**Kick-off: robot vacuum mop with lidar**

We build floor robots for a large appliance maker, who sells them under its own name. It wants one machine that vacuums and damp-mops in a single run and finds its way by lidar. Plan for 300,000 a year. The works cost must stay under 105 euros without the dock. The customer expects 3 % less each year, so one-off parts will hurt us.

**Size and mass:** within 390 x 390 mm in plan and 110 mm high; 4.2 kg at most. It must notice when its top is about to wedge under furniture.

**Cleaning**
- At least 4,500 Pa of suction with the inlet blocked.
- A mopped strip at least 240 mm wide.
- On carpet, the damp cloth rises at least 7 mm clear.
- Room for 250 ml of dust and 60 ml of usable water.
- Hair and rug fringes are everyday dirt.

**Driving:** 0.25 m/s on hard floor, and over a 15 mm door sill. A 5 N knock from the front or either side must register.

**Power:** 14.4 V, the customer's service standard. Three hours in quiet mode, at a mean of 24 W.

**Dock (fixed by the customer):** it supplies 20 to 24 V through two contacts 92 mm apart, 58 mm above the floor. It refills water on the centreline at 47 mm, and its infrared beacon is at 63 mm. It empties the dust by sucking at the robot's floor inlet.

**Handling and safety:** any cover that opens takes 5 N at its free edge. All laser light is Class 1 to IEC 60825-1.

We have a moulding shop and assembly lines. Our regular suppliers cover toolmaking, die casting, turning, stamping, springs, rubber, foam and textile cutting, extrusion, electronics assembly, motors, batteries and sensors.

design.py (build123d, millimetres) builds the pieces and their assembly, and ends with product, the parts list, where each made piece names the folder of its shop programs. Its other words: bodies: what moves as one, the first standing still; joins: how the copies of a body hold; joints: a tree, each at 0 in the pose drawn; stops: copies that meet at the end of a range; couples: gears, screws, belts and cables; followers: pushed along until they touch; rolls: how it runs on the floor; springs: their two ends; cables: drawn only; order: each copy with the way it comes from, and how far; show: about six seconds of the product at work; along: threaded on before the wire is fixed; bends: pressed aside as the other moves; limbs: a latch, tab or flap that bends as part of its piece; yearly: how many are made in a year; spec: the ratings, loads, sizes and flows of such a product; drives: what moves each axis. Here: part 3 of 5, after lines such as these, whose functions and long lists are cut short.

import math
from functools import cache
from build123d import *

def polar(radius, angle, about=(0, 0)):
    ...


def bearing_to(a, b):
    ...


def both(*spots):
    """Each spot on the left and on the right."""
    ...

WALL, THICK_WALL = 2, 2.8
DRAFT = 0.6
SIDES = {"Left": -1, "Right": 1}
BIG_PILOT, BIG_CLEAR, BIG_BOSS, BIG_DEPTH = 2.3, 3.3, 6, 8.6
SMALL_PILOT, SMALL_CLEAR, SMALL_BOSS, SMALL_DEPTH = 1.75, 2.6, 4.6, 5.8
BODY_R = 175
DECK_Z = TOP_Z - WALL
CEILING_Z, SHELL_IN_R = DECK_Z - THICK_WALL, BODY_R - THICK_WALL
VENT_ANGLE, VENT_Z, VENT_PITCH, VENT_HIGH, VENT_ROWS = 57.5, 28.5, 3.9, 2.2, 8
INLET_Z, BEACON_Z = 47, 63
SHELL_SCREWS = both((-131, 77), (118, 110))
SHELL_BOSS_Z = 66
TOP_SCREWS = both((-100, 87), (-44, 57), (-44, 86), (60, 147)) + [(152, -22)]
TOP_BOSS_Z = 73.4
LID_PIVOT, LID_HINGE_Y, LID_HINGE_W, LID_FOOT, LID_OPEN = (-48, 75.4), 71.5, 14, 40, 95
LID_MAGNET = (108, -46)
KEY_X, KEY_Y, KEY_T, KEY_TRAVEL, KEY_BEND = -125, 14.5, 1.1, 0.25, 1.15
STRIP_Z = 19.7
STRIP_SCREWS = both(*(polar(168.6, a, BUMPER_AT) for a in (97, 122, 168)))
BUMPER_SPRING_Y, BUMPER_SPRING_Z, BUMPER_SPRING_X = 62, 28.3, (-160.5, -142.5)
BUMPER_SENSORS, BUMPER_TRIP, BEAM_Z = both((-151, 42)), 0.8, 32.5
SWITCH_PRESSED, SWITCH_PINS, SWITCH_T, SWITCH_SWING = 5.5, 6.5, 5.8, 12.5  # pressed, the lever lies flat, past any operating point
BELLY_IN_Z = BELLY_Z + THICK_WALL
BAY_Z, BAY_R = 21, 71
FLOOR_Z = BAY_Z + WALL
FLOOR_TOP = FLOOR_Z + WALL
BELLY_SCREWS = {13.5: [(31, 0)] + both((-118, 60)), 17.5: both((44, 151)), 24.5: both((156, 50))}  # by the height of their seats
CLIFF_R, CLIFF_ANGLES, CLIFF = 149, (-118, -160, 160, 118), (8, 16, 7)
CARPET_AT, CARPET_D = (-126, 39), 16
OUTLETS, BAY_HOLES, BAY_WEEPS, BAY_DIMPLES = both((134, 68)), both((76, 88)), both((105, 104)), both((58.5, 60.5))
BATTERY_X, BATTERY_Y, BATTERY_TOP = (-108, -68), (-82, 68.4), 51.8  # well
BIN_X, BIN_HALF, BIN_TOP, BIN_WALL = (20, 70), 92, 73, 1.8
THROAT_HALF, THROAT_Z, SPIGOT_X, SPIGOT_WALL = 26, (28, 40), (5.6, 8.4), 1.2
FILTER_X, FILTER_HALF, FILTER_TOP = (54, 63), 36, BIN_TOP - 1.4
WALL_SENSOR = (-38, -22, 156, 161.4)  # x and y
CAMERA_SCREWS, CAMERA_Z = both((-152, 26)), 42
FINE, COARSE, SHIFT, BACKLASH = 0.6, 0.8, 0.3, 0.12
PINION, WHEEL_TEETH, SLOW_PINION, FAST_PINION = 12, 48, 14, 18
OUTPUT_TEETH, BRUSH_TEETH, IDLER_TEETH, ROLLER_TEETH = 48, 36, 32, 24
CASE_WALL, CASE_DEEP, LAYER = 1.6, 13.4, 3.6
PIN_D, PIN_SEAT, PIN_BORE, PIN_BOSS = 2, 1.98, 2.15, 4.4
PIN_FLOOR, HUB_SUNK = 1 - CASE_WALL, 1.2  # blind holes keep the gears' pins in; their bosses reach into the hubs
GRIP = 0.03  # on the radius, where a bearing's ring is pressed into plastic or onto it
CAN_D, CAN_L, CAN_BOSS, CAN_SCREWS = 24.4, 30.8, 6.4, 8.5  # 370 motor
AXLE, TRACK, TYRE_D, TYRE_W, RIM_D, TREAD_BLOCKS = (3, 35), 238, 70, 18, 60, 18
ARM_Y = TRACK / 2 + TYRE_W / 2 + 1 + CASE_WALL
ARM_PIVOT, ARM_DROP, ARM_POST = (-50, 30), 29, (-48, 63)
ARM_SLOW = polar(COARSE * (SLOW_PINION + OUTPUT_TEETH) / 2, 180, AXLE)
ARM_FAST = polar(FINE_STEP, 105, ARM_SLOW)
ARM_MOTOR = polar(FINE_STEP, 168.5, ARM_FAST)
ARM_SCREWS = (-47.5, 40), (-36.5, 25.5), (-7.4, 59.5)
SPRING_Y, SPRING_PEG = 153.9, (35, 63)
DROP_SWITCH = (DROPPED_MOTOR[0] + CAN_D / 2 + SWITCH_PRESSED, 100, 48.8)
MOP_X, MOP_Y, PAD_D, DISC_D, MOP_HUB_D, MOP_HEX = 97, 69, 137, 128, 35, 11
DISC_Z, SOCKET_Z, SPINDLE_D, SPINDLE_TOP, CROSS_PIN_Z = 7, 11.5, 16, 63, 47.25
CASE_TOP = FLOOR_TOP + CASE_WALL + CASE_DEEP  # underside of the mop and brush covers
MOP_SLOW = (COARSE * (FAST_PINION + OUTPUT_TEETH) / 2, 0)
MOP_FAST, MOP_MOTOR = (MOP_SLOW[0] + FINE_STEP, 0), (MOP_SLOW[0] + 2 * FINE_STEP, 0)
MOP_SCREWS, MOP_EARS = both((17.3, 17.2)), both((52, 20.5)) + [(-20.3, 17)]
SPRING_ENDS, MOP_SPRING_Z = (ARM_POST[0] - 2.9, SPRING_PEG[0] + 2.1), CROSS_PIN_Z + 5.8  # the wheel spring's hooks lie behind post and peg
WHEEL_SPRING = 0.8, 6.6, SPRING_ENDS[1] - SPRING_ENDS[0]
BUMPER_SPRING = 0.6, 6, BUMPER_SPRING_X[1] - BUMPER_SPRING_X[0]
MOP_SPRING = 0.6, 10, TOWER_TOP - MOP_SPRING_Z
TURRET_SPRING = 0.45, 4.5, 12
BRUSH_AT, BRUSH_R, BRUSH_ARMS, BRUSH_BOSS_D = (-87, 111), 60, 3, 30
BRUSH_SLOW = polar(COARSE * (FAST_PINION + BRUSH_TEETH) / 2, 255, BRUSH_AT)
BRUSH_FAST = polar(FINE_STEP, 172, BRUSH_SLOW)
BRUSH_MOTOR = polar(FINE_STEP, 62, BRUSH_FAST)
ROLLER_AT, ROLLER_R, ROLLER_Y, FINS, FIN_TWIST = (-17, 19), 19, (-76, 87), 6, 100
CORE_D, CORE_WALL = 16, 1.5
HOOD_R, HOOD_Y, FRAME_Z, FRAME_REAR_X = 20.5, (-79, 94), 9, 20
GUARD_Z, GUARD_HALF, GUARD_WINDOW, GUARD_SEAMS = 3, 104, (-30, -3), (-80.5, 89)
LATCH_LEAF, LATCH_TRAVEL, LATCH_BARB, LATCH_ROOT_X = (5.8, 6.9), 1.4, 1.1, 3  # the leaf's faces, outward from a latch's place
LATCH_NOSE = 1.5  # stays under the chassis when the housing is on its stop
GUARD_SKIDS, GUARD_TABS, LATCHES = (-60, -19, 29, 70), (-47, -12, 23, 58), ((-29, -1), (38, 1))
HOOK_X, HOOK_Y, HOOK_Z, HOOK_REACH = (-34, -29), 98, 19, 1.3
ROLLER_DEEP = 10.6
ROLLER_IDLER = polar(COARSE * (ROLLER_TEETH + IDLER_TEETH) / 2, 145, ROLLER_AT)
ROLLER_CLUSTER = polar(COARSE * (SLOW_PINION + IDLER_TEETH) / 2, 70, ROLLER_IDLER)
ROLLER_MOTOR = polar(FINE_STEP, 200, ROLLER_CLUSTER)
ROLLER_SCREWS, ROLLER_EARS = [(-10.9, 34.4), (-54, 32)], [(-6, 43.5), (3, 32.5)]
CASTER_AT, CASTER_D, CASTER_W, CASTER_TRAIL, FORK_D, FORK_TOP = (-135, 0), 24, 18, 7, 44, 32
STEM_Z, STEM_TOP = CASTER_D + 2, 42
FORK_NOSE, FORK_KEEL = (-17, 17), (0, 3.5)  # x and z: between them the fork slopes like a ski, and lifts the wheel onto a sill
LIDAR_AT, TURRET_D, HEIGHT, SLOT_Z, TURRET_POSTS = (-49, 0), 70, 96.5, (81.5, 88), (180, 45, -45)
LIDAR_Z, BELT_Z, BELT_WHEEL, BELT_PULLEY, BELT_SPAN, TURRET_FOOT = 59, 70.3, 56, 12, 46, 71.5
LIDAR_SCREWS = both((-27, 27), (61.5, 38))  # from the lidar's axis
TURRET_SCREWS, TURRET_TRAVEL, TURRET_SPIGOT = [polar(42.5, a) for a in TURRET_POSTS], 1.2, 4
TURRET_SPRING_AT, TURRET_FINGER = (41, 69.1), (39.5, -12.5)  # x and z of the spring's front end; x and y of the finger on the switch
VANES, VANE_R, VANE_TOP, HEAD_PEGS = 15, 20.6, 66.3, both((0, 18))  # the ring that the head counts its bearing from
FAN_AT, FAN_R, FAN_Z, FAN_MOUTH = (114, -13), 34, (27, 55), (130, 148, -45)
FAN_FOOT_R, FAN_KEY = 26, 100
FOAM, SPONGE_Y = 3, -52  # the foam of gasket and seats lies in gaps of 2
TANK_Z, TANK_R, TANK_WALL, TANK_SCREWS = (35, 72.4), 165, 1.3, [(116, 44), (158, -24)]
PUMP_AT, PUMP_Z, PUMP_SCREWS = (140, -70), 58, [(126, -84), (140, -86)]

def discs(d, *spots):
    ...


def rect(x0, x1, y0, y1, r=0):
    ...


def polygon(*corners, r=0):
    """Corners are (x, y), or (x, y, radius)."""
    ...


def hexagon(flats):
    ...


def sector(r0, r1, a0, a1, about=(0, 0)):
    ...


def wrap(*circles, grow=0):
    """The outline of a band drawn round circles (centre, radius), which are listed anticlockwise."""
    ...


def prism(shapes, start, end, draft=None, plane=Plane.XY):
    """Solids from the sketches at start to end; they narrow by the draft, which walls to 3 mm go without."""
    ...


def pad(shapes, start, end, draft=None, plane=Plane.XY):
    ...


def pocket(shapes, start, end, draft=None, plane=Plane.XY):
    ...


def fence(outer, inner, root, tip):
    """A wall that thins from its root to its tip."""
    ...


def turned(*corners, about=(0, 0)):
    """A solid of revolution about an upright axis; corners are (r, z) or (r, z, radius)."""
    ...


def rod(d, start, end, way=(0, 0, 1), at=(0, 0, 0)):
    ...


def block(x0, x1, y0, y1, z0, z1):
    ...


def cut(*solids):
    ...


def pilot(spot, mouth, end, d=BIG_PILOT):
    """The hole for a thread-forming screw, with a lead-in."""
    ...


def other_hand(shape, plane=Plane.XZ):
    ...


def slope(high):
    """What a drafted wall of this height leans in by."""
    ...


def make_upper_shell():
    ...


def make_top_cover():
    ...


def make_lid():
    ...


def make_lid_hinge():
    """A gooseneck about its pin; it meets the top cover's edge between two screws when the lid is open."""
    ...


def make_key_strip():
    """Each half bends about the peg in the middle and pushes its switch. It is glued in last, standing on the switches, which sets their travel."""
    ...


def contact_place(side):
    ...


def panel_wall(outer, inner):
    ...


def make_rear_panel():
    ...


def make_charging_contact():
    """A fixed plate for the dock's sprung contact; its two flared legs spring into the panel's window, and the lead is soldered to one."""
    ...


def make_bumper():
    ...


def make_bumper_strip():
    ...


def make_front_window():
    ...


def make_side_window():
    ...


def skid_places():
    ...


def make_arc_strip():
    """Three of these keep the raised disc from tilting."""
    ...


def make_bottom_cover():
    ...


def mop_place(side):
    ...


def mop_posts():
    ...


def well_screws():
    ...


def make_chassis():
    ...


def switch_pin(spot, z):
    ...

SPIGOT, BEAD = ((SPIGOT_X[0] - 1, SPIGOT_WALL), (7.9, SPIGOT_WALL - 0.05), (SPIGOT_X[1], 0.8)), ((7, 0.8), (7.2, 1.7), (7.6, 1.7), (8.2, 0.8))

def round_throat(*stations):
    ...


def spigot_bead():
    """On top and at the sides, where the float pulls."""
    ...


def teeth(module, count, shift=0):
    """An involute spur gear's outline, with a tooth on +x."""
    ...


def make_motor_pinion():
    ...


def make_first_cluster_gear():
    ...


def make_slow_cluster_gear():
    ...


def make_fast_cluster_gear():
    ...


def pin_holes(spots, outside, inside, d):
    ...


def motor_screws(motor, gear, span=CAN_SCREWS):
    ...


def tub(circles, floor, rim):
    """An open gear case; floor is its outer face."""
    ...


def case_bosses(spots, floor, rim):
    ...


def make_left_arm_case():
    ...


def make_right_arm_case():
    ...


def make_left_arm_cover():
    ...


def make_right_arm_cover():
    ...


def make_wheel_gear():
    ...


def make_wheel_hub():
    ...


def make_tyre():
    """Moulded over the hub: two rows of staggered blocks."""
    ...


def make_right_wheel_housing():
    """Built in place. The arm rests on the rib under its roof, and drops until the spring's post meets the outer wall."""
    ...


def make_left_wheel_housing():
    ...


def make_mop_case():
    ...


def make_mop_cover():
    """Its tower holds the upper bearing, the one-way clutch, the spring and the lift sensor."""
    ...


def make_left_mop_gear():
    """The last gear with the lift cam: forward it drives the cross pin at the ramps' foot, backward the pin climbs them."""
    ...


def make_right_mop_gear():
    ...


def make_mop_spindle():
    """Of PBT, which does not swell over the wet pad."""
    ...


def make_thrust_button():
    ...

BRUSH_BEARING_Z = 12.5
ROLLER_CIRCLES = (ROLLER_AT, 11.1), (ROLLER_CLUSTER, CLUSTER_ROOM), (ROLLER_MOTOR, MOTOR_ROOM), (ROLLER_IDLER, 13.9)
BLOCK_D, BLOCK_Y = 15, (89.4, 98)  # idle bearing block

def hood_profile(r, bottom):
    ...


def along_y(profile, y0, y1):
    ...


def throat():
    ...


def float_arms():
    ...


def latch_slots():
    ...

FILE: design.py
def make_roller_housing():
    (x, z), (y0, y1), top = ROLLER_AT, HOOD_Y, FRAME_Z + WALL
    outer = HOOD_R + WALL
    with BuildPart() as housing:
        add(along_y(hood_profile(outer, FRAME_Z), y0, y1 + WALL) & prism(rect(-60, 30, y0 - 5, y1 + WALL), FRAME_Z, 45)[0])
        pad(rect(x - outer, FRAME_REAR_X, y0, HOOK_Y), FRAME_Z, top)
        add(along_y(hood_profile(BLOCK_D / 2 + 1.8, FRAME_Z), y1, HOOK_Y))
        pad(rect(*HOOK_X, y1 + 1, HOOK_Y), FRAME_Z, HOOK_Z)
        pad(rect(x + 4, SPIGOT_X[0], -THROAT_HALF - 2.2, THROAT_HALF + 2.2), z, THROAT_Z[1] + 2)
        add([round_throat(*SPIGOT), spigot_bead()])
        cut(along_y(polygon((SPIGOT_X[0] + 0.2, top), (FRAME_REAR_X, top - slope(15)), (FRAME_REAR_X, top)), -THROAT_HALF - 2.1, THROAT_HALF + 2.1))  # draft for the spigot's slide
        pad([rect(ex - 2.2, ex + 2.2, y0, y0 + 7) for ex, _ in ROLLER_EARS[:1]], z + 17, ROLLER_EARS[0][1] + 2.6)
        pad([rect(ex - 2.2, ex + 2.2, y0, y0 + 7) for ex, _ in ROLLER_EARS[1:]], z + 3, ROLLER_EARS[1][1] + 2.6)
        add(float_arms())
        cut(along_y(hood_profile(HOOD_R, FRAME_Z - 1), y0 - 1, y1) & prism(rect(-60, 30, y0 - 5, y1), FRAME_Z - 1, 45)[0])
        cut(along_y(hood_profile(BLOCK_D / 2 + 0.05, FRAME_Z - 1), y1 - 2, HOOK_Y + 1), throat())
        cut(*prism(discs(SMALL_PILOT, *ROLLER_EARS), -y0 + 0.1, -y0 - 5.8, None, Plane.XZ))
        pocket(latch_slots(), FRAME_Z, top)
    return housing.part


def make_roller_gear_case():
    """Its floor closes the hood's left end; x and y of this piece are the robot's x and z."""
    with BuildPart() as case:
        pad(hood_profile(HOOD_R + WALL, FRAME_Z) + wrap((ROLLER_AT, 10), (ROLLER_EARS[1], 3.2), (ROLLER_EARS[0], 3.2), (ROLLER_CLUSTER, 10)), -CASE_WALL, 0)
        tub(ROLLER_CIRCLES, -CASE_WALL, ROLLER_DEEP)
        case_bosses(ROLLER_SCREWS, -CASE_WALL, ROLLER_DEEP)
        pad(discs(PIN_BOSS, ROLLER_CLUSTER), 0, HUB_SUNK + 0.45)
        pad(discs(PIN_BOSS, ROLLER_IDLER), 0, 4.45)
        pad(discs(24.4, ROLLER_AT), 0, 3.2)
        cut(turned((0, 3.2), (9.3, 3.2), (9 - GRIP, 2.9), (9 - GRIP, -0.6), (7.9, -0.6), (7.9, -CASE_WALL), (0, -CASE_WALL), about=ROLLER_AT))  # seat of a 6701 bearing
        pocket([discs(10.1, ROLLER_MOTOR), discs(2.8, *motor_screws(ROLLER_MOTOR, ROLLER_CLUSTER, 8)), discs(SMALL_CLEAR, *ROLLER_EARS)], -CASE_WALL, 0)
        pin_holes([ROLLER_CLUSTER, ROLLER_IDLER], PIN_FLOOR, 5, PIN_SEAT)
    return case.part


def make_roller_gear_cover():
    face = ROLLER_DEEP + CASE_WALL
    with BuildPart() as cover:
        pad([wrap(*ROLLER_CIRCLES, grow=CASE_WALL + 0.2), discs(5.6, *ROLLER_SCREWS)], ROLLER_DEEP, face)
        for spot, sunk in ((ROLLER_CLUSTER, HUB_SUNK), (ROLLER_IDLER, 0)):
            pad(discs(PIN_BOSS, spot), ROLLER_DEEP, CASE_DEEP - LAYER - 0.25 - sunk)
        pad(discs(3.8, ROLLER_AT), ROLLER_DEEP, ROLLER_DEEP - 3)  # journal of the roller gear
        pad(rect(*HOOK_X, HOOK_Z - WALL, HOOK_Z), face, HOOK_Y + HOOD_Y[0] - CASE_WALL)  # the guard hooks over this
        pocket(discs(SMALL_CLEAR, *ROLLER_SCREWS), ROLLER_DEEP, face)
        pad(discs(PIN_BOSS, ROLLER_CLUSTER, ROLLER_IDLER), face, face + 0.4)
        pin_holes([ROLLER_CLUSTER, ROLLER_IDLER], face - 0.6, 5, PIN_D + 0.02)
    return cover.part


def make_roller_idler_gear():
    with BuildPart() as gear:
        pad(teeth(COARSE, IDLER_TEETH, -SHIFT), 4.6, 9.4, 0)
        pocket(discs(19) - discs(6), 9.4, 7)
        cut(rod(PIN_BORE, 4, 10))
    return gear.part


def make_roller_gear():
    with BuildPart() as gear:
        pad(teeth(COARSE, ROLLER_TEETH, SHIFT), 4.6, 9.4, 0)
        pocket(discs(14.5) - discs(7.5), 9.4, 6.6)
        add(turned((0, 4.6), (6.9, 4.6), (6.9, 3.4), (6 + GRIP, 3.4), (6 + GRIP, -0.6), (5.7, -0.9), (5.65, -2.4), (0, -2.4)))
        pad(discs(7), 9.4, ROLLER_DEEP - 0.2)
        pocket(rect(-2.9, 2.9, -2.9, 2.9, 0.4), -2.4, 4.6)  # square socket
        cut(rod(4, 6.6, ROLLER_DEEP))
    return gear.part


def make_roller_sleeve():
    """Helical rubber fins; z is the robot's y."""
    with BuildSketch() as section:
        Circle(CORE_D / 2 + 2.5)
        with PolarLocations(0, FINS):
            Polygon((9, -1.3), (ROLLER_R - 0.02, -0.6), (ROLLER_R - 0.02, 0.6), (9, 1.3), align=None)
    with BuildPart() as sleeve:
        add(Solid.extrude_linear_with_rotation(Pos(0, 0, ROLLER_Y[0]) * section.sketch.face(), (0, 0, 0), (0, 0, ROLLER_Y[1] - ROLLER_Y[0]), FIN_TWIST))
        cut(rod(CORE_D, -100, 100))
    return sleeve.part


def make_roller_core():
    with BuildPart() as core:
        pad(discs(CORE_D) - discs(CORE_D - 2 * CORE_WALL), *ROLLER_Y, 0)
    return core.part


def roller_cap():
    """Flange and plug, outward along +z from the core's end."""
    r = CORE_D / 2 - CORE_WALL
    add(turned((0, 1.9), (11, 1.9, 0.4), (11, 0), (r - 0.05, 0), (r - 0.05, -2.8), (r - 0.15, -8), (r - 1.7, -8), (r - 1.8, 0), (0, 0)))


def make_roller_drive_cap():
    with BuildPart() as cap:
        roller_cap()
        pad(rect(-2.75, 2.75, -2.75, 2.75, 0.8), 1.9, 6.3)
        pocket(discs(2.6), 0, 4.5)
    return cap.part


def make_roller_idle_cap():
    with BuildPart() as cap:
        roller_cap()
        pad(discs(6), 0, -5)
        pad(discs(5), 1.9, 3.6)
        cut(rod(2.92, -5, 4))
    return cap.part


def make_bearing_block():
    y0, y1 = BLOCK_Y
    with BuildPart() as holder:
        add(turned((0, y1), (BLOCK_D / 2 - 0.1, y1, 1), (BLOCK_D / 2, y0), (BLOCK_D / 2 - 1.4, y0), (BLOCK_D / 2 - 1.5, y1 - 1.6), (4.9, y1 - 1.6), (4.8, y0 + 1.5), (3.7, y0 + 1.5), (3.5 - GRIP, y0 + 1.8),
                   (3.5 - GRIP, y0 + 4.5), (2.8, y0 + 4.5), (2.8, y1 - 1.6), (0, y1 - 1.6)))
    return holder.part


def guard_tray(inset=0):
    front = ROLLER_AT[0] - HOOD_R - WALL
    side = polygon((front + 2.6 * inset - 0.5, FRAME_Z), (front - 0.5 + 2.6 * inset, FRAME_Z - 0.8), (-32.5 + inset / 2, GUARD_Z + inset), (FRAME_REAR_X - inset - 0.1, GUARD_Z + inset), (FRAME_REAR_X - inset, FRAME_Z))
    end = polygon((-GUARD_HALF + 2.6 * inset, FRAME_Z), (-GUARD_HALF + 2.6 * inset, FRAME_Z - 0.8), (-90, GUARD_Z + inset), (90, GUARD_Z + inset), (GUARD_HALF - 2.6 * inset, FRAME_Z - 0.8), (GUARD_HALF - 2.6 * inset, FRAME_Z))
    return along_y(side, -110, 110) & prism(end, -50, 30, 0, Plane.YZ)[0]


def hook_windows():
    return prism([rect(HOOK_X[0] - 0.2, HOOK_X[1] + 0.2, side * (HOOK_Y - 1.7), side * (HOOK_Y + 0.3)) for side in SIDES.values()], GUARD_Z, HOOK_Z + 0.2)


def latch_pockets(grow=0):
    return [rect(7 - grow, FRAME_REAR_X + 1 - 1.2 * grow, y + way * (LATCH_LEAF[0] - LATCH_TRAVEL - grow), y + way * (22 + grow)) for y, way in LATCHES]


def skid_pad(grow=0):
    return rect(-2 - grow, 2 + grow, -3.5 - grow, 3.5 + grow, 1.2 + grow)


def make_roller_guard():
    (x0, x1), (y0, y1) = GUARD_WINDOW, ROLLER_Y
    with BuildPart() as guard:
        add(guard_tray())
        cut(guard_tray(1.5))
        pad(latch_pockets(1.4), GUARD_Z + 0.5, FRAME_Z - 0.1)
        pocket(latch_pockets(), FRAME_Z, GUARD_Z)
        pocket(rect(x0, x1, y0 - 1, y1 + 1), GUARD_Z, GUARD_Z + 3, 0)
        pocket([rect(5, 8, y + way * (LATCH_LEAF[0] - 0.7), y + way * (LATCH_LEAF[1] + 0.5)) for y, way in LATCHES], FRAME_Z, GUARD_Z + 1.5)
        pocket([rect(x, x + 5.5, y, y + way * 4.6) for y, way in LATCHES for x in (7, 13.5)], GUARD_Z, GUARD_Z + 0.5)
        pocket([Pos(2.5, y) * skid_pad(0.2) for y in GUARD_SKIDS], GUARD_Z, GUARD_Z + 0.4)
        add([along_y(polygon((x0 - 5, GUARD_Z + 2.4), (x0 - 3.5, GUARD_Z - 1.6, 1), (x0 + 1, GUARD_Z - 1.6), (x0 + 1, GUARD_Z + 0.85), (x0, GUARD_Z + 1.4)), y - 3.5, y + 3.5) for y in GUARD_TABS])
        pocket([rect(-40, FRAME_REAR_X + 1, y - 0.3, y + 0.3) for y in GUARD_SEAMS], GUARD_Z, GUARD_Z + 0.3)
        # cross ribs that close the nozzle under the hood's two ends, saddle and end stop of the roller's bearing block, and the front hooks
        left, right = (prism(rect(-42, 22, y - 0.75, y + 0.75), GUARD_Z, FRAME_Z)[0] & guard_tray(0.5) for y in (HOOD_Y[0] - CASE_WALL / 2, HOOD_Y[1] + WALL / 2))
        saddle = prism(rect(ROLLER_AT[0] - 7.3, ROLLER_AT[0] + 7.3, HOOD_Y[1] + 0.35, HOOD_Y[1] + WALL - 0.35), FRAME_Z - 1, ROLLER_AT[1] - 4)[0]
        add([left.cut(along_y(wrap(*ROLLER_CIRCLES, grow=CASE_WALL + 0.35), -90, -70)), right, saddle.cut(along_y(discs(BLOCK_D, ROLLER_AT), *BLOCK_Y))])
        pad(rect(ROLLER_AT[0] - 4, ROLLER_AT[0] + 4, BLOCK_Y[1] + 0.15, BLOCK_Y[1] + 1.6), FRAME_Z - 1.6, ROLLER_AT[1] - 3)
        for side in SIDES.values():
            hook = [(0, FRAME_Z - 1.8), (1.5, FRAME_Z - 1.4), (1.25, HOOK_Z + 2.4), (0.3, HOOK_Z + 2.4), (-HOOK_REACH, HOOK_Z + 0.5), (-HOOK_REACH, HOOK_Z - 0.5)]
            add(prism(polygon(*((side * (HOOK_Y + y), z) for y, z in hook)), -40, 0, 0, Plane.YZ)[0] & prism(rect(HOOK_X[0] + 0.1, HOOK_X[1] - 0.1, -110, 110), GUARD_Z, FLOOR_Z)[0])
        cut(*hook_windows())
    return guard.part


@cache
def make_left_guard_latch():
    """A leaf that a finger pushes inward, which draws its barb off the housing; y is the robot's z, z points outward."""
    (back, face), floor, top, tip = LATCH_LEAF, GUARD_Z + 1.5, FRAME_Z - 0.2, FRAME_REAR_X - 1
    catch = FRAME_Z + WALL + 0.3
    with BuildPart() as latch:
        pad(polygon((-1.8, floor), (LATCH_ROOT_X, floor), (LATCH_ROOT_X, top), (0, top), (-1.8, floor + 1.8)), back - 3, face + 3, 0)
        pad([rect(LATCH_ROOT_X, tip, floor + 0.3, top), rect(7.5, tip, GUARD_Z + 0.3, top)], back, face)
        pad(rect(tip - 4.5, tip, GUARD_Z + 0.3, top), face, face + 1.3)
        pad([rect(x, x + 1, GUARD_Z + 0.3, floor + 1.5) for x in (8, 10.2, 12.4)], face, face + 0.6)  # ribs for the fingertip
        pad(polygon((top, back), (catch + LATCH_NOSE, back), (catch + LATCH_NOSE, face - 0.2), (catch + 0.2, face + LATCH_BARB), (catch, face + LATCH_BARB), (catch, face), (top, face)), tip - 3.5, tip, 0, Plane.YZ)
    return latch.part


def make_right_guard_latch():
    return other_hand(make_left_guard_latch(), Plane.XY)


def make_guard_skid():
    with BuildPart() as skid:
        pad(skid_pad(), GUARD_Z - 1.6, GUARD_Z + 0.4)
    return skid.part


def make_floor_seal():
    with BuildPart() as seal:
        pad(rect(ROLLER_Y[0], ROLLER_Y[1], 0.3, GUARD_Z + 1.3, 0.5), 0, 1)
    return seal.part


# ---------------------------------------------------------------- caster

def fork_room():
    return prism(rect(FORK_NOSE[0] + WALL, 23, -CASTER_W / 2 - 0.55, CASTER_W / 2 + 0.55, 5), FORK_KEEL[1], STEM_Z)[0]


def make_caster_fork():
    x, z, half, plate = CASTER_TRAIL, CASTER_D / 2, CASTER_W / 2, STEM_Z
    with BuildPart() as fork:
        pad(discs(FORK_D), plate, plate + WALL)
        side = polygon((-25, plate), (-25, FORK_NOSE[1]), FORK_NOSE, (*FORK_KEEL, 4), (x + 3, FORK_KEEL[1], 4), (20, z), (20, plate))
        add(prism(rect(FORK_NOSE[0], 20, -half - 2.8, half + 2.8, 7), plate, FORK_KEEL[1], 1)[0] & along_y(side, -15, 15))
        pad(discs(8), plate + WALL, FORK_TOP - 0.1)
        cut(fork_room(), rod(3.94, plate, FORK_TOP), rod(2.92, -14, 14, (0, 1, 0), (x, 0, z)))
    return fork.part


def make_caster_wheel():
    r, half = CASTER_D / 2, CASTER_W / 2
    with BuildSketch() as profile:
        with BuildLine():
            ThreePointArc((r - 3, -half), (r, 0), (r - 3, half))
            Polyline((r - 3, half), (r - 4.6, half), (r - 4.9, 1), (3.7, 1), (3.5, half), (1.67, half), (1.56, 0), (1.67, -half), (3.5, -half), (3.7, -1), (r - 4.9, -1), (r - 4.6, -half), (r - 3, -half))
        make_face()
    with BuildPart() as wheel:
        revolve(Plane.XZ * profile.sketch, Axis.Z)
    return wheel.part


def make_caster_stem():
    """Headed; an E-clip sits in its groove."""
    z = STEM_Z
    with BuildPart() as stem:
        add(turned((0, z - 1.3), (3.3, z - 1.3, 0.3), (3.3, z), (2, z), (2, STEM_TOP + 0.2), (1.6, STEM_TOP + 0.2), (1.6, STEM_TOP + 0.85), (2, STEM_TOP + 0.85), (2, STEM_TOP + 2.2), (1.7, STEM_TOP + 2.5), (0, STEM_TOP + 2.5)))
    return stem.part


# ---------------------------------------------------------------- lidar, about its own axis

LIDAR_FLOOR = LIDAR_Z + 1.5
LIDAR_MOTOR = (0, BELT_SPAN)
TABLE_Z, HOOD_OUT_R = LIDAR_FLOOR + 9, BELT_WHEEL / 2 - 2.45
LIDAR_MOTOR_Z = LIDAR_Z + 4.5  # the motor stands in a cup, so that its shaft reaches through the belt's plane
TURRET_SWITCH = (TURRET_FINGER[0] + 8.15, TURRET_FINGER[1])


def make_lidar_base():
    (x, z), (_, outside, long), sx = TURRET_SPRING_AT, TURRET_SPRING, TURRET_SWITCH[0]
    half, pitch = outside / 2 + 0.2, 360 / VANES
    with BuildPart() as base:
        plan = ((0, 0), 33), (LIDAR_MOTOR, 14.5)
        pad([wrap(*plan), *(wrap((spot, 3.6), (polar(20, bearing_to((0, 0), spot)), 9)) for spot in LIDAR_SCREWS + TURRET_SCREWS), rect(20, x + long + 2.5, -30, 30, 2)], LIDAR_Z, LIDAR_FLOOR)
        add(fence(wrap(*plan, grow=-0.3), wrap(*plan, grow=-1.6), LIDAR_FLOOR, LIDAR_FLOOR + 6))
        pad(discs(35.6), LIDAR_FLOOR, LIDAR_FLOOR + 7)
        cut(turned((0, LIDAR_FLOOR + 7), (16.3, LIDAR_FLOOR + 7), (16 - GRIP, LIDAR_FLOOR + 6.7), (16 - GRIP, LIDAR_FLOOR), (14.5, LIDAR_FLOOR), (14.5, LIDAR_FLOOR - 0.4), (0, LIDAR_FLOOR - 0.4)))  # seat of the 6804 bearing
        # the encoder's vanes; the narrow one marks straight ahead
        pad([sector(VANE_R - 0.6, VANE_R + 0.6, k * pitch, (k + (0.5 if k else 0.25)) * pitch) for k in range(VANES)], LIDAR_FLOOR, VANE_TOP)
        pad(discs(27.8, LIDAR_MOTOR), LIDAR_FLOOR, LIDAR_MOTOR_Z + 1.5)
        pocket(discs(24.9, LIDAR_MOTOR), LIDAR_Z, LIDAR_MOTOR_Z)
        pocket([discs(6.1, LIDAR_MOTOR), discs(2.3, *motor_screws(LIDAR_MOTOR, (0, 0)))], LIDAR_MOTOR_Z, LIDAR_MOTOR_Z + 1.5)
        # the cap's spigots stand 0.2 over its ears, so that the screws leave it free
        pad(discs(5.8, *TURRET_SCREWS), LIDAR_FLOOR, TURRET_FOOT)
        pad(discs(TURRET_SPIGOT, *TURRET_SCREWS), TURRET_FOOT, TURRET_FOOT + 1.8)
        pocket(discs(3, *TURRET_SCREWS), LIDAR_Z, TURRET_FOOT - 4.5)
        cut(*(pilot(spot, TURRET_FOOT + 1.8, TURRET_FOOT - 4.5, SMALL_PILOT) for spot in TURRET_SCREWS))
        # the trough holds the spring squeezed until the cap's tongue comes down through its slit; pins for the switch
        pad(rect(x - 1.8, x + long + 1.5, -half - 1.5, half + 1.5), LIDAR_FLOOR, TURRET_FOOT - 0.2)
        pocket([rect(x - 0.3, x + long + 0.03, -half, half) + rect(x - 3, x, -1.1, 1.1)], TURRET_FOOT - 0.2, z - outside / 2 - 0.05)
        pocket(rect(x - 0.3, x + long, -half, half), LIDAR_Z, z - outside / 2 - 1.55)
        add([switch_pin((sx, TURRET_SWITCH[1] + way * SWITCH_PINS / 2), LIDAR_FLOOR) for way in (-1, 1)])
        pocket([discs(SMALL_CLEAR, *LIDAR_SCREWS), discs(7)], LIDAR_Z, LIDAR_FLOOR)
    return base.part


def belt_groove(d):
    """A vee that the 2 mm cord lies in with its middle on this diameter."""
    return [(d / 2 + 1, BELT_Z - 1.73), (d / 2 - 1.1, BELT_Z - 0.52), (d / 2 - 1.1, BELT_Z + 0.52), (d / 2 + 1, BELT_Z + 1.73)]


def make_lidar_turntable():
    r = BELT_WHEEL / 2 + 1
    with BuildPart() as table:
        add(turned((8.6, LIDAR_FLOOR), (9.7, LIDAR_FLOOR), (9.96, LIDAR_FLOOR + 0.4), (10 + GRIP, LIDAR_FLOOR + 4.1), (10 + GRIP, LIDAR_FLOOR + 7), (11.6, LIDAR_FLOOR + 7), (11.6, BELT_Z - 2.4), (r, BELT_Z - 2.4), *belt_groove(BELT_WHEEL),
                   (r, BELT_Z + 2.5), (r - 3.35, BELT_Z + 2.5), (r - 3.41, TABLE_Z), (8.45, TABLE_Z)))
        pocket(rect(-VANE_R - 2.7, -VANE_R + 2.6, -2.7, 2.7), TABLE_Z, BELT_Z - 2.4)  # the head's slot sensor reaches down through here
        pad(discs(2, *HEAD_PEGS), TABLE_Z, TABLE_Z + 1.6)
        pad(rect(-1, 1, HOOD_OUT_R - 1.8, HOOD_OUT_R + 0.4), TABLE_Z, TABLE_Z + 2)  # key for the hood
    return table.part


def lens_holes():
    return [rod(7, 18, 30, (1, 0, 0), (0, y, sum(SLOT_Z) / 2)) for y in (-9, 9)]


def make_lidar_hood():
    r, top = HOOD_OUT_R, HEIGHT - 3.5
    with BuildPart() as hood:
        add(turned((r - 0.3, TABLE_Z), (r, TABLE_Z + 0.4), (r, BELT_Z + 2.5), (r - 0.25, top, 1.5), (0, top), (0, top - 1.4), (r - 1.65, top - 1.4), (r - 1.4, TABLE_Z)))
        cut(*lens_holes())
        pocket(rect(-1.1, 1.1, r - 3, r + 1), TABLE_Z, TABLE_Z + 2.2)
    return hood.part


def make_lidar_pulley():
    r = BELT_PULLEY / 2 + 1
    with BuildPart() as pulley:
        add(turned((0.97, LIDAR_MOTOR_Z + 2.2), (2.6, LIDAR_MOTOR_Z + 2.2), (2.7, BELT_Z - 2.4), (r, BELT_Z - 2.4), *belt_groove(BELT_PULLEY), (r, BELT_Z + 2.4), (3.2, BELT_Z + 2.4), (3.1, BELT_Z + 0.4), (0.97, BELT_Z + 0.4)))
    return pulley.part


# ---------------------------------------------------------------- springs, as fitted

def coil(wire, outside, length):
    return ring(outside - 2 * wire, outside, length)

def make_wheel_spring():
    return coil(*WHEEL_SPRING)


def make_bumper_spring():
    return coil(*BUMPER_SPRING)


def make_mop_spring():
    return coil(*MOP_SPRING)


def make_turret_spring():
    return coil(*TURRET_SPRING)


# ---------------------------------------------------------------- bought parts

def pan_screw(d, length, head, high, tip):
    with BuildPart() as screw:
        add(turned((0, -length), (0.3 if tip > 1 else d / 2 - tip, -length), (d / 2, tip - length), (d / 2, 0), (head / 2, 0), (head / 2, high * 0.55), (head * 0.32, high), (0, high)))
        pocket(rect(-head / 4, head / 4, -d / 9, d / 9) + rect(-d / 9, d / 9, -head / 4, head / 4), high, high / 2)
    return screw.part


@cache
def make_frame_screw():
    return pan_screw(2.9, 9.5, 5.5, 2.4, 2.3)


@cache
def make_case_screw():
    return pan_screw(2.2, 6.5, 4.2, 1.8, 1.75)


def make_turret_screw():
    with BuildPart() as screw:
        add(pan_screw(2.2, 6.5, 4.2, 1.6, 1.75))
        pad(discs(6.6), 0, 0.6)
    return screw.part


def make_strip_screw():
    """Countersunk; its head's face lies on z = 0."""
    with BuildPart() as screw:
        add(turned((0, 0), (1.9, 0), (1.9, -0.1), (1.1, -0.9), (1.1, -4.75), (0.3, -6.5), (0, -6.5)))
        pocket(rect(-1, 1, -0.25, 0.25) + rect(-0.25, 0.25, -1, 1), 0, -0.7)
    return screw.part


def make_motor_screw():
    return pan_screw(2.5, 4, 5, 2.1, 0.3)


def make_lidar_motor_screw():
    return pan_screw(2, 3, 4, 1.6, 0.24)


def dowel(d, length):
    with BuildPart() as pin:
        Cylinder(d / 2, length, align=(Align.CENTER, Align.CENTER, Align.MIN))
        chamfer(pin.edges().filter_by(GeomType.CIRCLE), d / 10)
    return pin.part


def ring(bore, outside, length):
    """A bearing's ring, a coil spring as fitted, or a magnet."""
    with BuildPart() as part:
        pad(discs(outside) - discs(bore) if bore else discs(outside), 0, length, 0)
    return part.part


def bearing(bore, outside, width):
    split = bore + 0.32 * (outside - bore)
    return ring(bore, split, width), ring(split + 0.1, outside, width)


def make_e_clip():
    with BuildPart() as clip:
        pad(discs(7) - discs(3.2) - polygon((0, -1.35), (4, -1.6), (4, 1.6), (0, 1.35)), 0, 0.6)
    return clip.part


def can_motor(d, length, boss, boss_high, span, thread, shaft, tabs):
    """Front face on z = 0, can below, screws along x."""
    with BuildPart() as motor:
        add(turned((0, 0), (d / 2, 0, 0.9), (d / 2, 4 - length), (d / 2 - 0.5, 4 - length), (d / 2 - 0.5, -length), (3.2, -length), (3.2, -length - 1.5), (0, -length - 1.5)))
        pad(discs(boss), 0, boss_high)
        pad([rect(x - 0.25, x + 0.25, -1.2, 1.2) for x in (-d / 3, d / 3)], -length, -length - tabs, 0)
        pocket(discs(thread, (-span, 0), (span, 0)), 0, -3)
        pocket(discs(shaft + 0.04), boss_high, -boss_high - 1, 0)
    return motor.part


def make_motor_370():
    return can_motor(CAN_D, CAN_L, CAN_BOSS, 1.5, CAN_SCREWS, 2.5, 2, 1.5)


def make_wheel_motor():
    with BuildPart() as motor:
        add(make_motor_370())
        pad(discs(22), -CAN_L - 1.5, -CAN_L - 2.5)  # encoder board
        pad(discs(12), -CAN_L - 2.5, -CAN_L - 3.4)  # magnet disc under its cap
    return motor.part


def make_roller_motor():
    return can_motor(27.7, 37.8, 10, 2, 8, 2.5, 2.3, 5)


def make_lidar_motor():
    return can_motor(24.4, 12.3, 6, 1.2, 8.5, 2, 2, 2.5)


def motor_shaft(d, out, boss_high=1.5):
    with BuildPart() as shaft:
        add(turned((0, -boss_high - 0.9), (d / 2, -boss_high - 0.9), (d / 2, out - 0.2), (d / 2 - 0.2, out), (0, out)))
    return shaft.part


SWITCH_HINGE = (-5.4, 5.3, SWITCH_T / 2)


def make_switch_case():
    with BuildPart() as case:
        pad(rect(-6.4, 6.4, -1.5, 5), 0, SWITCH_T, 0)
        chamfer(case.edges().filter_by(Axis.Z), 0.4)
        pocket(discs(2, (-SWITCH_PINS / 2, 0), (SWITCH_PINS / 2, 0)), 0, SWITCH_T, 0)
        cut(block(-2.75, -0.25, 2.2, 5, 2.05, 3.75), rod(1.3, 1.2, 4.6, at=(*SWITCH_HINGE[:2], 0)))
    return case.part


def make_switch_terminals():
    with BuildPart() as tabs:
        add([block(x - 0.25, x + 0.25, -5, -1.5, 2.3, 3.5) for x in (-5.08, 0, 5.08)])
    return tabs.part


def make_switch_lever():
    with BuildPart() as lever:
        with Locations(Location(SWITCH_HINGE, (0, 0, 12.5))):
            Cylinder(0.6, 3.2)
            with Locations((5.4, 0, 0)):
                Box(10.8, 0.3, 3.2)
        add(rod(1.6, 4, 6.05, (0, 1, 0), (-1.5, 0, SWITCH_T / 2)))
    return lever.part


def make_bumper_sensor():
    """A light beam across a wide slot: the vane passes through it at any side float, and to any depth."""
    with BuildPart() as sensor:
        pad(rect(-3, 3, -8.85, 8.85), FLOOR_TOP, BEAM_Z + 2.5, 0)
        pocket(rect(-3, 3, -4, 4), FLOOR_TOP + 2.5, BEAM_Z + 2.5, 0)
        pocket(discs(2, *both((0, 6.4))), FLOOR_TOP, FLOOR_TOP + 5.2, 0)
    return sensor.part


def make_key_switch():
    with BuildPart() as switch:
        pad(rect(-3, 3, -3, 3), 0, 3.5, 0)
        pocket(discs(3.6), 3.5, 2 - KEY_TRAVEL)
    return switch.part


def make_battery():
    """Eight 18650 cells and their protection board in shrink wrap, with two foam bands."""
    x, z = sum(BATTERY_X) / 2, (BELLY_IN_Z + BATTERY_TOP) / 2
    with BuildPart() as pack:
        add(along_y(rect(x - 18.9, x + 18.9, z - 18.9, z + 18.9, 9), -68, 68))
        add([along_y(rect(x - 19.6, x + 19.6, z - 19.5, z + 19.5, 9.5), y - 10, y + 10) for y in (-48, 48)])
    return pack.part


def plug_section(half=3):
    return polygon((-6, -half), (6, -half), (6, 1.5), (4.5, half), (-6, half))


def make_battery_socket():
    """Snaps into the well's roof, so that the pack is changed from below."""
    with BuildPart() as socket:
        pad(rect(-7, 7, -4, 4), BATTERY_TOP - 7, BATTERY_TOP + 5, 0)
        pad(rect(-8.5, 8.5, -4.6, 4.6), BATTERY_TOP + WALL, BATTERY_TOP + WALL + 1.2)
        add(along_y(polygon((-7, BATTERY_TOP - 3), (7, BATTERY_TOP - 3), (7.5, BATTERY_TOP - 0.05), (-7.5, BATTERY_TOP - 0.05)), -2, 2))
        pocket(plug_section(), BATTERY_TOP - 7, BATTERY_TOP + 1, 0)
    return socket.part


def make_battery_plug():
    with BuildPart() as plug:
        pad(plug_section(3.02), BATTERY_TOP - 14, BATTERY_TOP + 1, 0)
    return plug.part


def make_fan():
    """Volute with its motor and driver below the impeller, about the fan's axis."""
    z0, z1 = FAN_Z
    x0, x1, y = FAN_MOUTH[0] - FAN_AT[0], FAN_MOUTH[1] - FAN_AT[0], FAN_MOUTH[2] - FAN_AT[1]
    with BuildPart() as fan:
        add(turned((0, z0), (FAN_FOOT_R - 0.5, z0), (FAN_FOOT_R, z0 + 0.5), (FAN_FOOT_R, z0 + 7), (FAN_R, z0 + 9, 2), (FAN_R, z1, 4), (13, z1), (13, z1 + 3.1), (12.5, z1 + 3.6), (0, z1 + 3.6)))
        pad(rect(FAN_FOOT_R - 1, FAN_FOOT_R + 2.5, -2, 2).rotate(Axis.Z, FAN_KEY), z0 + 0.5, z0 + 8, 0)  # key against turning
        pad(rect(x0, x1, y, 0), z0 + 9, z1 - 2, 0)
        cut(turned((0, z0 + 5), (1.55, z0 + 5), (1.55, z0 + 11), (FAN_R - 1.5, z0 + 11), (FAN_R - 1.5, z1 - 3.5), (11.8, z1 - 1.5), (11.8, z1 + 3.6), (0, z1 + 3.6)))
        pocket(rect(x0 + 1.5, x1 - 1.6, y, -3), z0 + 11, z1 - 3.5, 0)
    return fan.part


def make_impeller():
    """Turns clockwise from above, toward the volute's mouth; its blades curve backward from the eye to the rim."""
    z = FAN_Z[0] + 11.5
    with BuildPart() as impeller:
        add(turned((0, z - 6.4), (1.5, z - 6.4), (1.5, z), (27, z), (27, z + 1.2), (7, z + 2), (3, z + 8), (0, z + 8)))
        pad([sector(19.5, 20.4, -145, -60, (12, 0)).rotate(Axis.Z, a) & discs(53.6) for a in range(0, 360, 40)], z + 1, z + 10, 0)
    return impeller.part


PUMP_BARBS = [OUTLETS[0], (146, -66), (141, -62.5)]  # to the left pad, from the tank, to the right pad


def make_pump():
    """Two-channel peristaltic head with its geared motor, in place."""
    with BuildPart() as pump:
        pad(discs(21, PUMP_AT), PUMP_Z, PUMP_Z + 15.5, 0)
        add(rod(15.5, PUMP_AT[1] + 5, PUMP_AT[1] + 36, (0, 1, 0), (PUMP_AT[0] + 2, 0, PUMP_Z + 7.75)))
        pad([wrap((spot, 3.6), (PUMP_AT, 8)) for spot in PUMP_SCREWS], PUMP_Z, PUMP_Z + WALL)
        pad(discs(2.6, *PUMP_BARBS), PUMP_Z, PUMP_Z - 4, 0)
        pocket(discs(BIG_CLEAR, *PUMP_SCREWS), PUMP_Z, PUMP_Z + WALL)
        pocket(discs(1.5, *PUMP_BARBS), PUMP_Z - 4, PUMP_Z + 2, 0)
    return pump.part


def water_nozzle(elbow):
    with BuildPart() as nozzle:
        add(turned((0, BAY_Z + 0.2), (1.97, BAY_Z + 0.2), (1.97, FLOOR_TOP), (3, FLOOR_TOP), (3, FLOOR_TOP + (7 if elbow else 2)), (0, FLOOR_TOP + (7 if elbow else 2))))
        add(rod(2.6, 0, 8, (1, 0, 0), (0, 0, FLOOR_TOP + 4.5)) if elbow else rod(2.6, FLOOR_TOP, FLOOR_TOP + 7))
        cut(rod(1.5, BAY_Z, FLOOR_TOP + (5.4 if elbow else 7)))
        if elbow:
            cut(rod(1.4, 0, 8, (1, 0, 0), (0, 0, FLOOR_TOP + 4.5)))
    return nozzle.part


def make_refill_valve():
    with BuildPart() as valve:
        add(turned((0, TANK_R - 6), (1.5, TANK_R - 6), (4.1, TANK_R - 2.2), (4.1, TANK_R - 1.7), (3.75, TANK_R - 1.7), (3.75, TANK_R - 0.2), (4.1, TANK_R - 0.2), (4.1, BODY_R - 4), (2, BODY_R - 4), (1.5, TANK_R - 3), (0, TANK_R - 5)))
    return valve.part


def make_emptying_valve():
    """Shut against the robot's own fan; it lets air into the bin when the dock sucks the dirt out through the roller's opening."""
    with BuildPart() as valve:
        add(turned((0, -2.6), (1.4, -2.6), (2.1, -BIN_WALL - 0.02), (1.55, -BIN_WALL - 0.02), (1.55, 0.8), (10, 0), (11, 0), (11, 0.6), (2, 2.4), (0, 2.4)))
    return valve.part


def filter_outline(grow=0):
    """Its sides lean with the walls of its slot, 2 mm inside them."""
    z0, half = FLOOR_TOP + BIN_WALL + 2, FILTER_HALF - 1.9 + grow
    top = half + slope(FILTER_TOP - z0)
    return polygon((-half, z0 - grow), (half, z0 - grow), (top, FILTER_TOP), (-top, FILTER_TOP))


def make_filter():
    """Pleats in a frame, in place."""
    (x0, x1), z0, z1 = FILTER_X, FLOOR_TOP + BIN_WALL + 2, FILTER_TOP
    with BuildPart() as panel:
        pad(filter_outline(), x0, x1, 0, Plane.YZ)
        cut(block(x0, x1, 4 - FILTER_HALF, FILTER_HALF - 4, z0 + 1.6, z1 - 2))
        zigzag = [(x0 + 1 if k % 2 else x1 - 1.8, k * 3 - 33) for k in range(23)]
        pad(polygon(*zigzag, *((x + 0.8, y) for x, y in reversed(zigzag))), z0 + 1, z1 - 1, 0)
    return panel.part


def make_filter_gasket():
    """Round the filter's sides and foot; its slot squeezes it by a third."""
    with BuildPart() as gasket:
        pad(filter_outline(FOAM) - filter_outline(), FILTER_X[0] + 0.5, FILTER_X[1] - 0.5, 0, Plane.YZ)
    return gasket.part


def make_mop_pile():
    """Chenille tufts on their ground cloth."""
    top = DISC_Z - 2.5
    tufts = [polar(r, 360 * (k + 0.5 * (row % 2)) / count) for row, r in enumerate(range(22, 67, 6)) for count in [round(r * 1.02)] for k in range(count)]
    with BuildPart() as pile:
        pad(discs(PAD_D) - discs(MOP_HUB_D + 2), top - 1.2, top)
        pad([hexagon(4).moved(Pos(*spot)) for spot in tufts], top - 1.2, 0, 0)
    return pile.part


def make_cliff_sensor():
    deep, long, high = CLIFF
    with BuildPart() as sensor:
        pad(rect(-deep / 2, deep / 2, -long / 2, long / 2), FLOOR_Z, FLOOR_Z - high, 0)
        pocket([rect(-2.4, 2.4, y - 2.6, y + 2.6, 1) for y in (-3.4, 3.4)], FLOOR_Z - high, FLOOR_Z - high + 1)
    return sensor.part


def make_carpet_sensor():
    with BuildPart() as sensor:
        add(turned((0, FLOOR_Z), (CARPET_D / 2, FLOOR_Z), (CARPET_D / 2, FLOOR_Z - 10, 0.8), (0, FLOOR_Z - 10)))
    return sensor.part


def make_wall_sensor():
    with BuildPart() as sensor:
        add(block(*WALL_SENSOR, FLOOR_TOP, 54.5))
        cut(*(rod(6, -1, 1, (0, 1, 0), (sum(WALL_SENSOR[:2]) / 2, WALL_SENSOR[3], z)) for z in (39, 50)))
    return sensor.part


def make_obstacle_sensor():
    """Camera between two line lasers, in place."""
    with BuildPart() as sensor:
        add(block(-164, -153, -22, 22, CAMERA_Z, CAMERA_Z + 17))
        pad([wrap((spot, 3.6), ((-157, math.copysign(18, spot[1])), 4)) for spot in CAMERA_SCREWS], CAMERA_Z, CAMERA_Z + WALL)
        add([rod(d, -165.5, -164, (1, 0, 0), (0, y, CAMERA_Z + 9)) for y, d in ((-16, 6), (0, 9), (16, 6))])
        pocket(discs(BIG_CLEAR, *CAMERA_SCREWS), CAMERA_Z, CAMERA_Z + WALL)
    return sensor.part


def brick(x, y, z):
    """A small sensor: centred, standing on z = 0."""
    with BuildPart() as sensor:
        pad(rect(-x / 2, x / 2, -y / 2, y / 2), 0, z, 0)
    return sensor.part


def make_speaker():
    with BuildPart() as speaker:
        add(turned((0, 1.4), (12, 0.6), (12, 0), (14, 0), (14, 1.6), (11, 2.6), (6.75, 2.6), (6.75, 5), (0, 5)))
    return speaker.part


def make_vent_mesh():
    with BuildPart() as mesh:
        add(panel_wall(SHELL_IN_R - 0.04, SHELL_IN_R - 0.4) & prism(sector(160, 180, -10.5, 10.5), VENT_Z - 3, VENT_Z + VENT_ROWS * VENT_PITCH, 0)[0])
    return mesh.part


def make_ranging_head():
    """Laser, receiver and their board, on the turntable; the fork under it straddles the vanes."""
    z = sum(SLOT_Z) / 2
    with BuildPart() as head:
        pad(discs(46.4) - discs(10) - discs(2.1, *HEAD_PEGS), TABLE_Z, TABLE_Z + 1.2)
        pad(rect(-VANE_R - 2.4, -VANE_R + 2.3, -2.4, 2.4), TABLE_Z, VANE_TOP - 3, 0)
        pocket(rect(-VANE_R - 1, -VANE_R + 1.15, -2.4, 2.4), VANE_TOP + 0.8, VANE_TOP - 3, 0)
        pad(rect(-12, 14, -14, 14, 2) - discs(10), TABLE_Z + 1.2, z + 4.5, 0)
        add([rod(6.5, 13, 19.5, (1, 0, 0), (0, y, z)) for y in (-9, 9)])
    return head.part


def make_lidar_belt():
    """As fitted: soft silicone stretched by 6% pulls 0.4 N a strand, which the motor's plain bushes bear."""
    with BuildPart() as belt:
        path = wrap(((0, 0), BELT_WHEEL / 2), (LIDAR_MOTOR, BELT_PULLEY / 2)).face().outer_wire()
        for edge in path.edges():
            sweep(Plane(edge @ 0, z_dir=edge % 0) * discs(2), edge)
    return belt.part


# ---------------------------------------------------------------- where things stand

HERE = Location()
OVER = Rot(180, 0, 0)
LEFT_RIGHT = tuple(SIDES.values())


def at(spot, z=0, turn=0):
    return Location((*spot, z), (0, 0, turn))


def flipped(spot, side=1):
    """The spot as seen in a frame that is turned over."""
    return spot[0], -side * spot[1]


def phases(*meshes):
    """Turns that set the teeth between each other, from the output back; a mesh is (spot, teeth, the driver's spot, its teeth)."""
    turns = [0]
    for a, za, b, zb in meshes:
        line = bearing_to(a, b)
        turns.append((line + 180 - (180 - (line - turns[-1]) * za) / zb) % 360)
    return turns


class Train:
    """A motor and three spur stages; frame: z runs from the motor's wall into the case."""

    def __init__(self, frame, motor, first, second, output, small, big, pin_start=0.3 - CASE_WALL):
        _, second_turn, first_turn, motor_turn = phases((output, big, second, small), (second, WHEEL_TEETH, first, PINION), (first, WHEEL_TEETH, motor, PINION))
        self.frame, self.ratio = frame, (WHEEL_TEETH / PINION) ** 2 * big / small
        self.motor = frame * at(motor, -CASE_WALL, bearing_to(motor, first) + 90)
        self.pinion, self.first, self.second = frame * at(motor, 0, motor_turn), frame * at(first, 0, first_turn), frame * at(second, LAYER, second_turn)
        self.output = frame * at(output)
        self.screws = [frame * at(spot) for spot in motor_screws(motor, first)]
        self.pins = [frame * at(spot, pin_start) for spot in (first, second)]
        self.way, self.steps = (frame * Pos(0, 0, 1)).position - frame.position, (small / big, PINION / WHEEL_TEETH, PINION / WHEEL_TEETH)


ARMS = [Train(Location((0, side * ARM_Y, 0), (-90 * side, 0, 0)), *(flipped(spot, side) for spot in (ARM_MOTOR, ARM_FAST, ARM_SLOW, AXLE)), SLOW_PINION, OUTPUT_TEETH, PIN_FLOOR) for side in LEFT_RIGHT]
MOPS = [Train(mop_place(side) * Pos(0, 0, CASE_TOP) * OVER, MOP_MOTOR, MOP_FAST, MOP_SLOW, (0, 0), FAST_PINION, OUTPUT_TEETH) for side in LEFT_RIGHT]
BRUSH = Train(Pos(0, 0, CASE_TOP) * OVER, *(flipped(spot) for spot in (BRUSH_MOTOR, BRUSH_FAST, BRUSH_SLOW, BRUSH_AT)), FAST_PINION, BRUSH_TEETH)
TRAINS = [*ARMS, *MOPS, BRUSH]
MOP_PLACES = [mop_place(side) for side in LEFT_RIGHT]
ROLLER_FRAME = Location((0, HOOD_Y[0] - CASE_WALL, 0), (90, 0, 0))
ROLLER_TURNS = phases((ROLLER_AT, ROLLER_TEETH, ROLLER_IDLER, IDLER_TEETH), (ROLLER_IDLER, IDLER_TEETH, ROLLER_CLUSTER, SLOW_PINION), (ROLLER_CLUSTER, WHEEL_TEETH, ROLLER_MOTOR, PINION))
ROLLER_MOTOR_PLACE = ROLLER_FRAME * at(ROLLER_MOTOR, -CASE_WALL, bearing_to(ROLLER_MOTOR, ROLLER_CLUSTER) + 90)
ROLLER_PLACE = Location((ROLLER_AT[0], 0, ROLLER_AT[1]), (-90, 0, 0))
LIDAR = at(LIDAR_AT)
LIDAR_MOTOR_PLACE = LIDAR * at(LIDAR_MOTOR, LIDAR_MOTOR_Z)
CASTER = at(CASTER_AT)
CASTER_AXLE = CASTER * Location((CASTER_TRAIL, 0, CASTER_D / 2), (-90, 0, 0))
FACING_REAR = Rot(0, 90, 0)


def switch_place(spot, z):
    """Its lever looks forward, with the tip outboard."""
    return at(spot, z, 90) if spot[1] > 0 else at(spot, z + SWITCH_T, 90) * Rot(0, 180, 0)


SWITCHES = [switch_place((DROP_SWITCH[0], side * DROP_SWITCH[1]), DROP_SWITCH[2]) for side in LEFT_RIGHT] + [LIDAR * switch_place(TURRET_SWITCH, LIDAR_FLOOR)]
BIN_LEAN = Rot(0, -DRAFT, 0)

if __name__ == "__main__":
    big, small, motor_screw = make_frame_screw(), make_case_screw(), make_motor_screw()
    inner_688, outer_688 = bearing(8, 16, 5)
    inner_6704, outer_6704 = bearing(20, 27, 4)
    inner_6701, outer_6701 = bearing(12, 18, 4)
    inner_683, outer_683 = bearing(3, 7, 3)
    inner_6804, outer_6804 = bearing(20, 32, 7)
    copies = lambda piece, places: [place * piece for place in places]
    assembly = Compound(children=[
        HERE * make_chassis(),  # Chassis-1
        HERE * make_bottom_cover(),  # Bottom cover-1
        *copies(make_arc_strip(), skid_places()),  # Arc strip
        *copies(big, [at(spot, seat) * OVER for seat, spots in BELLY_SCREWS.items() for spot in spots]),  # Bottom screw
        HERE * make_upper_shell(),  # Upper shell-1
        *copies(big, [at(spot, SHELL_BOSS_Z - WALL) * OVER for spot in SHELL_SCREWS]),  # Shell screw
        *copies(make_vent_mesh(), [Rot(0, 0, side * (VENT_ANGLE + 2.5)) for side in LEFT_RIGHT]),  # Vent mesh
        HERE * make_top_cover(),  # Top cover-1
        *copies(small, [at(spot, TOP_BOSS_Z - 1.6) * OVER for spot in TOP_SCREWS]),  # Top cover screw
        HERE * make_key_strip(),  # Key strip-1
        HERE * make_lid(),  # Lid-1
        *copies(make_lid_hinge(), [Location((LID_PIVOT[0], side * LID_HINGE_Y, LID_PIVOT[1]), (90, 0, 0)) for side in LEFT_RIGHT]),  # Lid hinge
        *copies(dowel(2, 20), [Location((LID_PIVOT[0], side * LID_HINGE_Y + 10, LID_PIVOT[1]), (90, 0, 0)) for side in LEFT_RIGHT]),  # Hinge pin
        *copies(ring(0, 6, 3), [at(LID_MAGNET, z) for z in (DECK_Z - 3, DECK_Z - 6.4)]),  # Lid magnet
        HERE * make_rear_panel(),  # Rear panel-1
        *copies(make_charging_contact(), [contact_place(side) for side in LEFT_RIGHT]),  # Charging contact
        Pos(BODY_R - 3.6, 0, BEACON_Z - 2.45) * brick(6, 11.9, 4.9),  # Dock sensor-1
        HERE * make_bumper(),  # Bumper-1
        HERE * make_bumper_strip(),  # Bumper strip-1
        *copies(make_strip_screw(), [at(spot, STRIP_Z - 1.6) * OVER for spot in STRIP_SCREWS]),  # Strip screw
        HERE * make_front_window(),  # Front window-1
        HERE * make_side_window(),  # Side window-1
        *copies(make_bumper_spring(), [Pos(BUMPER_SPRING_X[0], side * BUMPER_SPRING_Y, BUMPER_SPRING_Z) * FACING_REAR for side in LEFT_RIGHT]),  # Bumper spring
        *copies(make_bumper_sensor(), [at(spot) for spot in BUMPER_SENSORS]),  # Bumper sensor
        *copies(make_switch_case(), SWITCHES),  # Microswitch
        *copies(make_switch_lever(), SWITCHES),  # Microswitch lever
        *copies(make_switch_terminals(), SWITCHES),  # Microswitch terminals
        # drive wheels
        HERE * make_left_wheel_housing(),  # Left wheel housing-1
        HERE * make_right_wheel_housing(),  # Right wheel housing-1
        *copies(big, [at(spot, FLOOR_Z) * OVER for spot in well_screws()]),  # Wheel housing screw
        ARMS[0].frame * make_left_arm_case(),  # Left arm case-1
        ARMS[1].frame * make_right_arm_case(),  # Right arm case-1
        ARMS[0].frame * make_left_arm_cover(),  # Left arm cover-1
        ARMS[1].frame * make_right_arm_cover(),  # Right arm cover-1
        *copies(small, [arm.frame * at(flipped(spot, side), CASE_DEEP + CASE_WALL) for arm, side in zip(ARMS, LEFT_RIGHT) for spot in ARM_SCREWS]),  # Arm screw
        *copies(dowel(4, 45), [arm.frame * at(flipped(ARM_PIVOT, side), 106 - ARM_Y) for arm, side in zip(ARMS, LEFT_RIGHT)]),  # Arm pivot pin
        *copies(make_wheel_spring(), [Pos(SPRING_ENDS[0], side * SPRING_Y, SPRING_PEG[1]) * FACING_REAR for side in LEFT_RIGHT]),  # Wheel spring
        *copies(make_wheel_motor(), [arm.motor for arm in ARMS]),  # Wheel motor
        *copies(motor_shaft(2, 6.5), [arm.motor for arm in ARMS]),  # Wheel motor shaft
        *copies(make_slow_cluster_gear(), [*(arm.second for arm in ARMS), ROLLER_FRAME * at(ROLLER_CLUSTER, 0, ROLLER_TURNS[2])]),  # Slow cluster gear
        *copies(make_wheel_gear(), [arm.output for arm in ARMS]),  # Wheel gear
        *copies(inner_688, [*(arm.output * Pos(0, 0, -5) for arm in ARMS), at(BRUSH_AT, BRUSH_BEARING_Z)]),  # Bearing 688 inner ring
        *copies(outer_688, [*(arm.output * Pos(0, 0, -5) for arm in ARMS), at(BRUSH_AT, BRUSH_BEARING_Z)]),  # Bearing 688 outer ring
        *copies(make_wheel_hub(), [arm.output for arm in ARMS]),  # Wheel hub
        *copies(make_tyre(), [arm.output for arm in ARMS]),  # Tyre
        *copies(big, [arm.output * Pos(0, 0, -17) * OVER for arm in ARMS]),  # Wheel screw
        # parts that the five gearboxes share: left and right wheel, left and right mop, side brush
        *copies(make_motor_pinion(), [train.pinion for train in TRAINS]),  # Motor pinion
        *copies(make_first_cluster_gear(), [train.first for train in TRAINS]),  # First cluster gear
        *copies(dowel(PIN_D, 16), [place for train in TRAINS for place in train.pins]),  # Gear pin
        *copies(motor_screw, [*(place for train in TRAINS for place in train.screws), *(ROLLER_FRAME * at(spot) for spot in motor_screws(ROLLER_MOTOR, ROLLER_CLUSTER, 8))]),  # Motor screw
        *copies(make_fast_cluster_gear(), [train.second for train in TRAINS[2:]]),  # Fast cluster gear
        # mops
        *copies(make_mop_case(), MOP_PLACES),  # Mop case
        *copies(make_mop_cover(), MOP_PLACES),  # Mop cover
        *copies(small, [place * at(spot, CASE_TOP + CASE_WALL) for place in MOP_PLACES for spot in MOP_SCREWS]),  # Mop case screw
        *copies(big, [at(spot, CASE_TOP + CASE_WALL) for spot in mop_posts()]),  # Mop mounting screw
        *copies(make_motor_370(), [mop.motor for mop in MOPS]),  # Mop motor
        *copies(motor_shaft(2, 6.5), [mop.motor for mop in MOPS]),  # Mop motor shaft
        MOP_PLACES[0] * make_left_mop_gear(),  # Left mop gear-1
        MOP_PLACES[1] * make_right_mop_gear(),  # Right mop gear-1
        *copies(inner_6704, [place * Pos(0, 0, z) for place in MOP_PLACES for z in (FLOOR_Z, CASE_TOP)]),  # Bearing 6704 inner ring
        *copies(outer_6704, [place * Pos(0, 0, z) for place in MOP_PLACES for z in (FLOOR_Z, CASE_TOP)]),  # Bearing 6704 outer ring
        *copies(make_mop_spindle(), MOP_PLACES),  # Mop spindle
        *copies(dowel(2.5, 20), [place * Pos(-10, 0, CROSS_PIN_Z) * FACING_REAR for place in MOP_PLACES]),  # Cross pin
        *copies(ring(0, 10, 3), [place * Pos(0, 0, 26) for place in MOP_PLACES]),  # Mop magnet
        *copies(make_thrust_button(), MOP_PLACES),  # Thrust button
        *copies(make_mop_spring(), [place * Pos(0, 0, MOP_SPRING_Z) for place in MOP_PLACES]),  # Mop spring
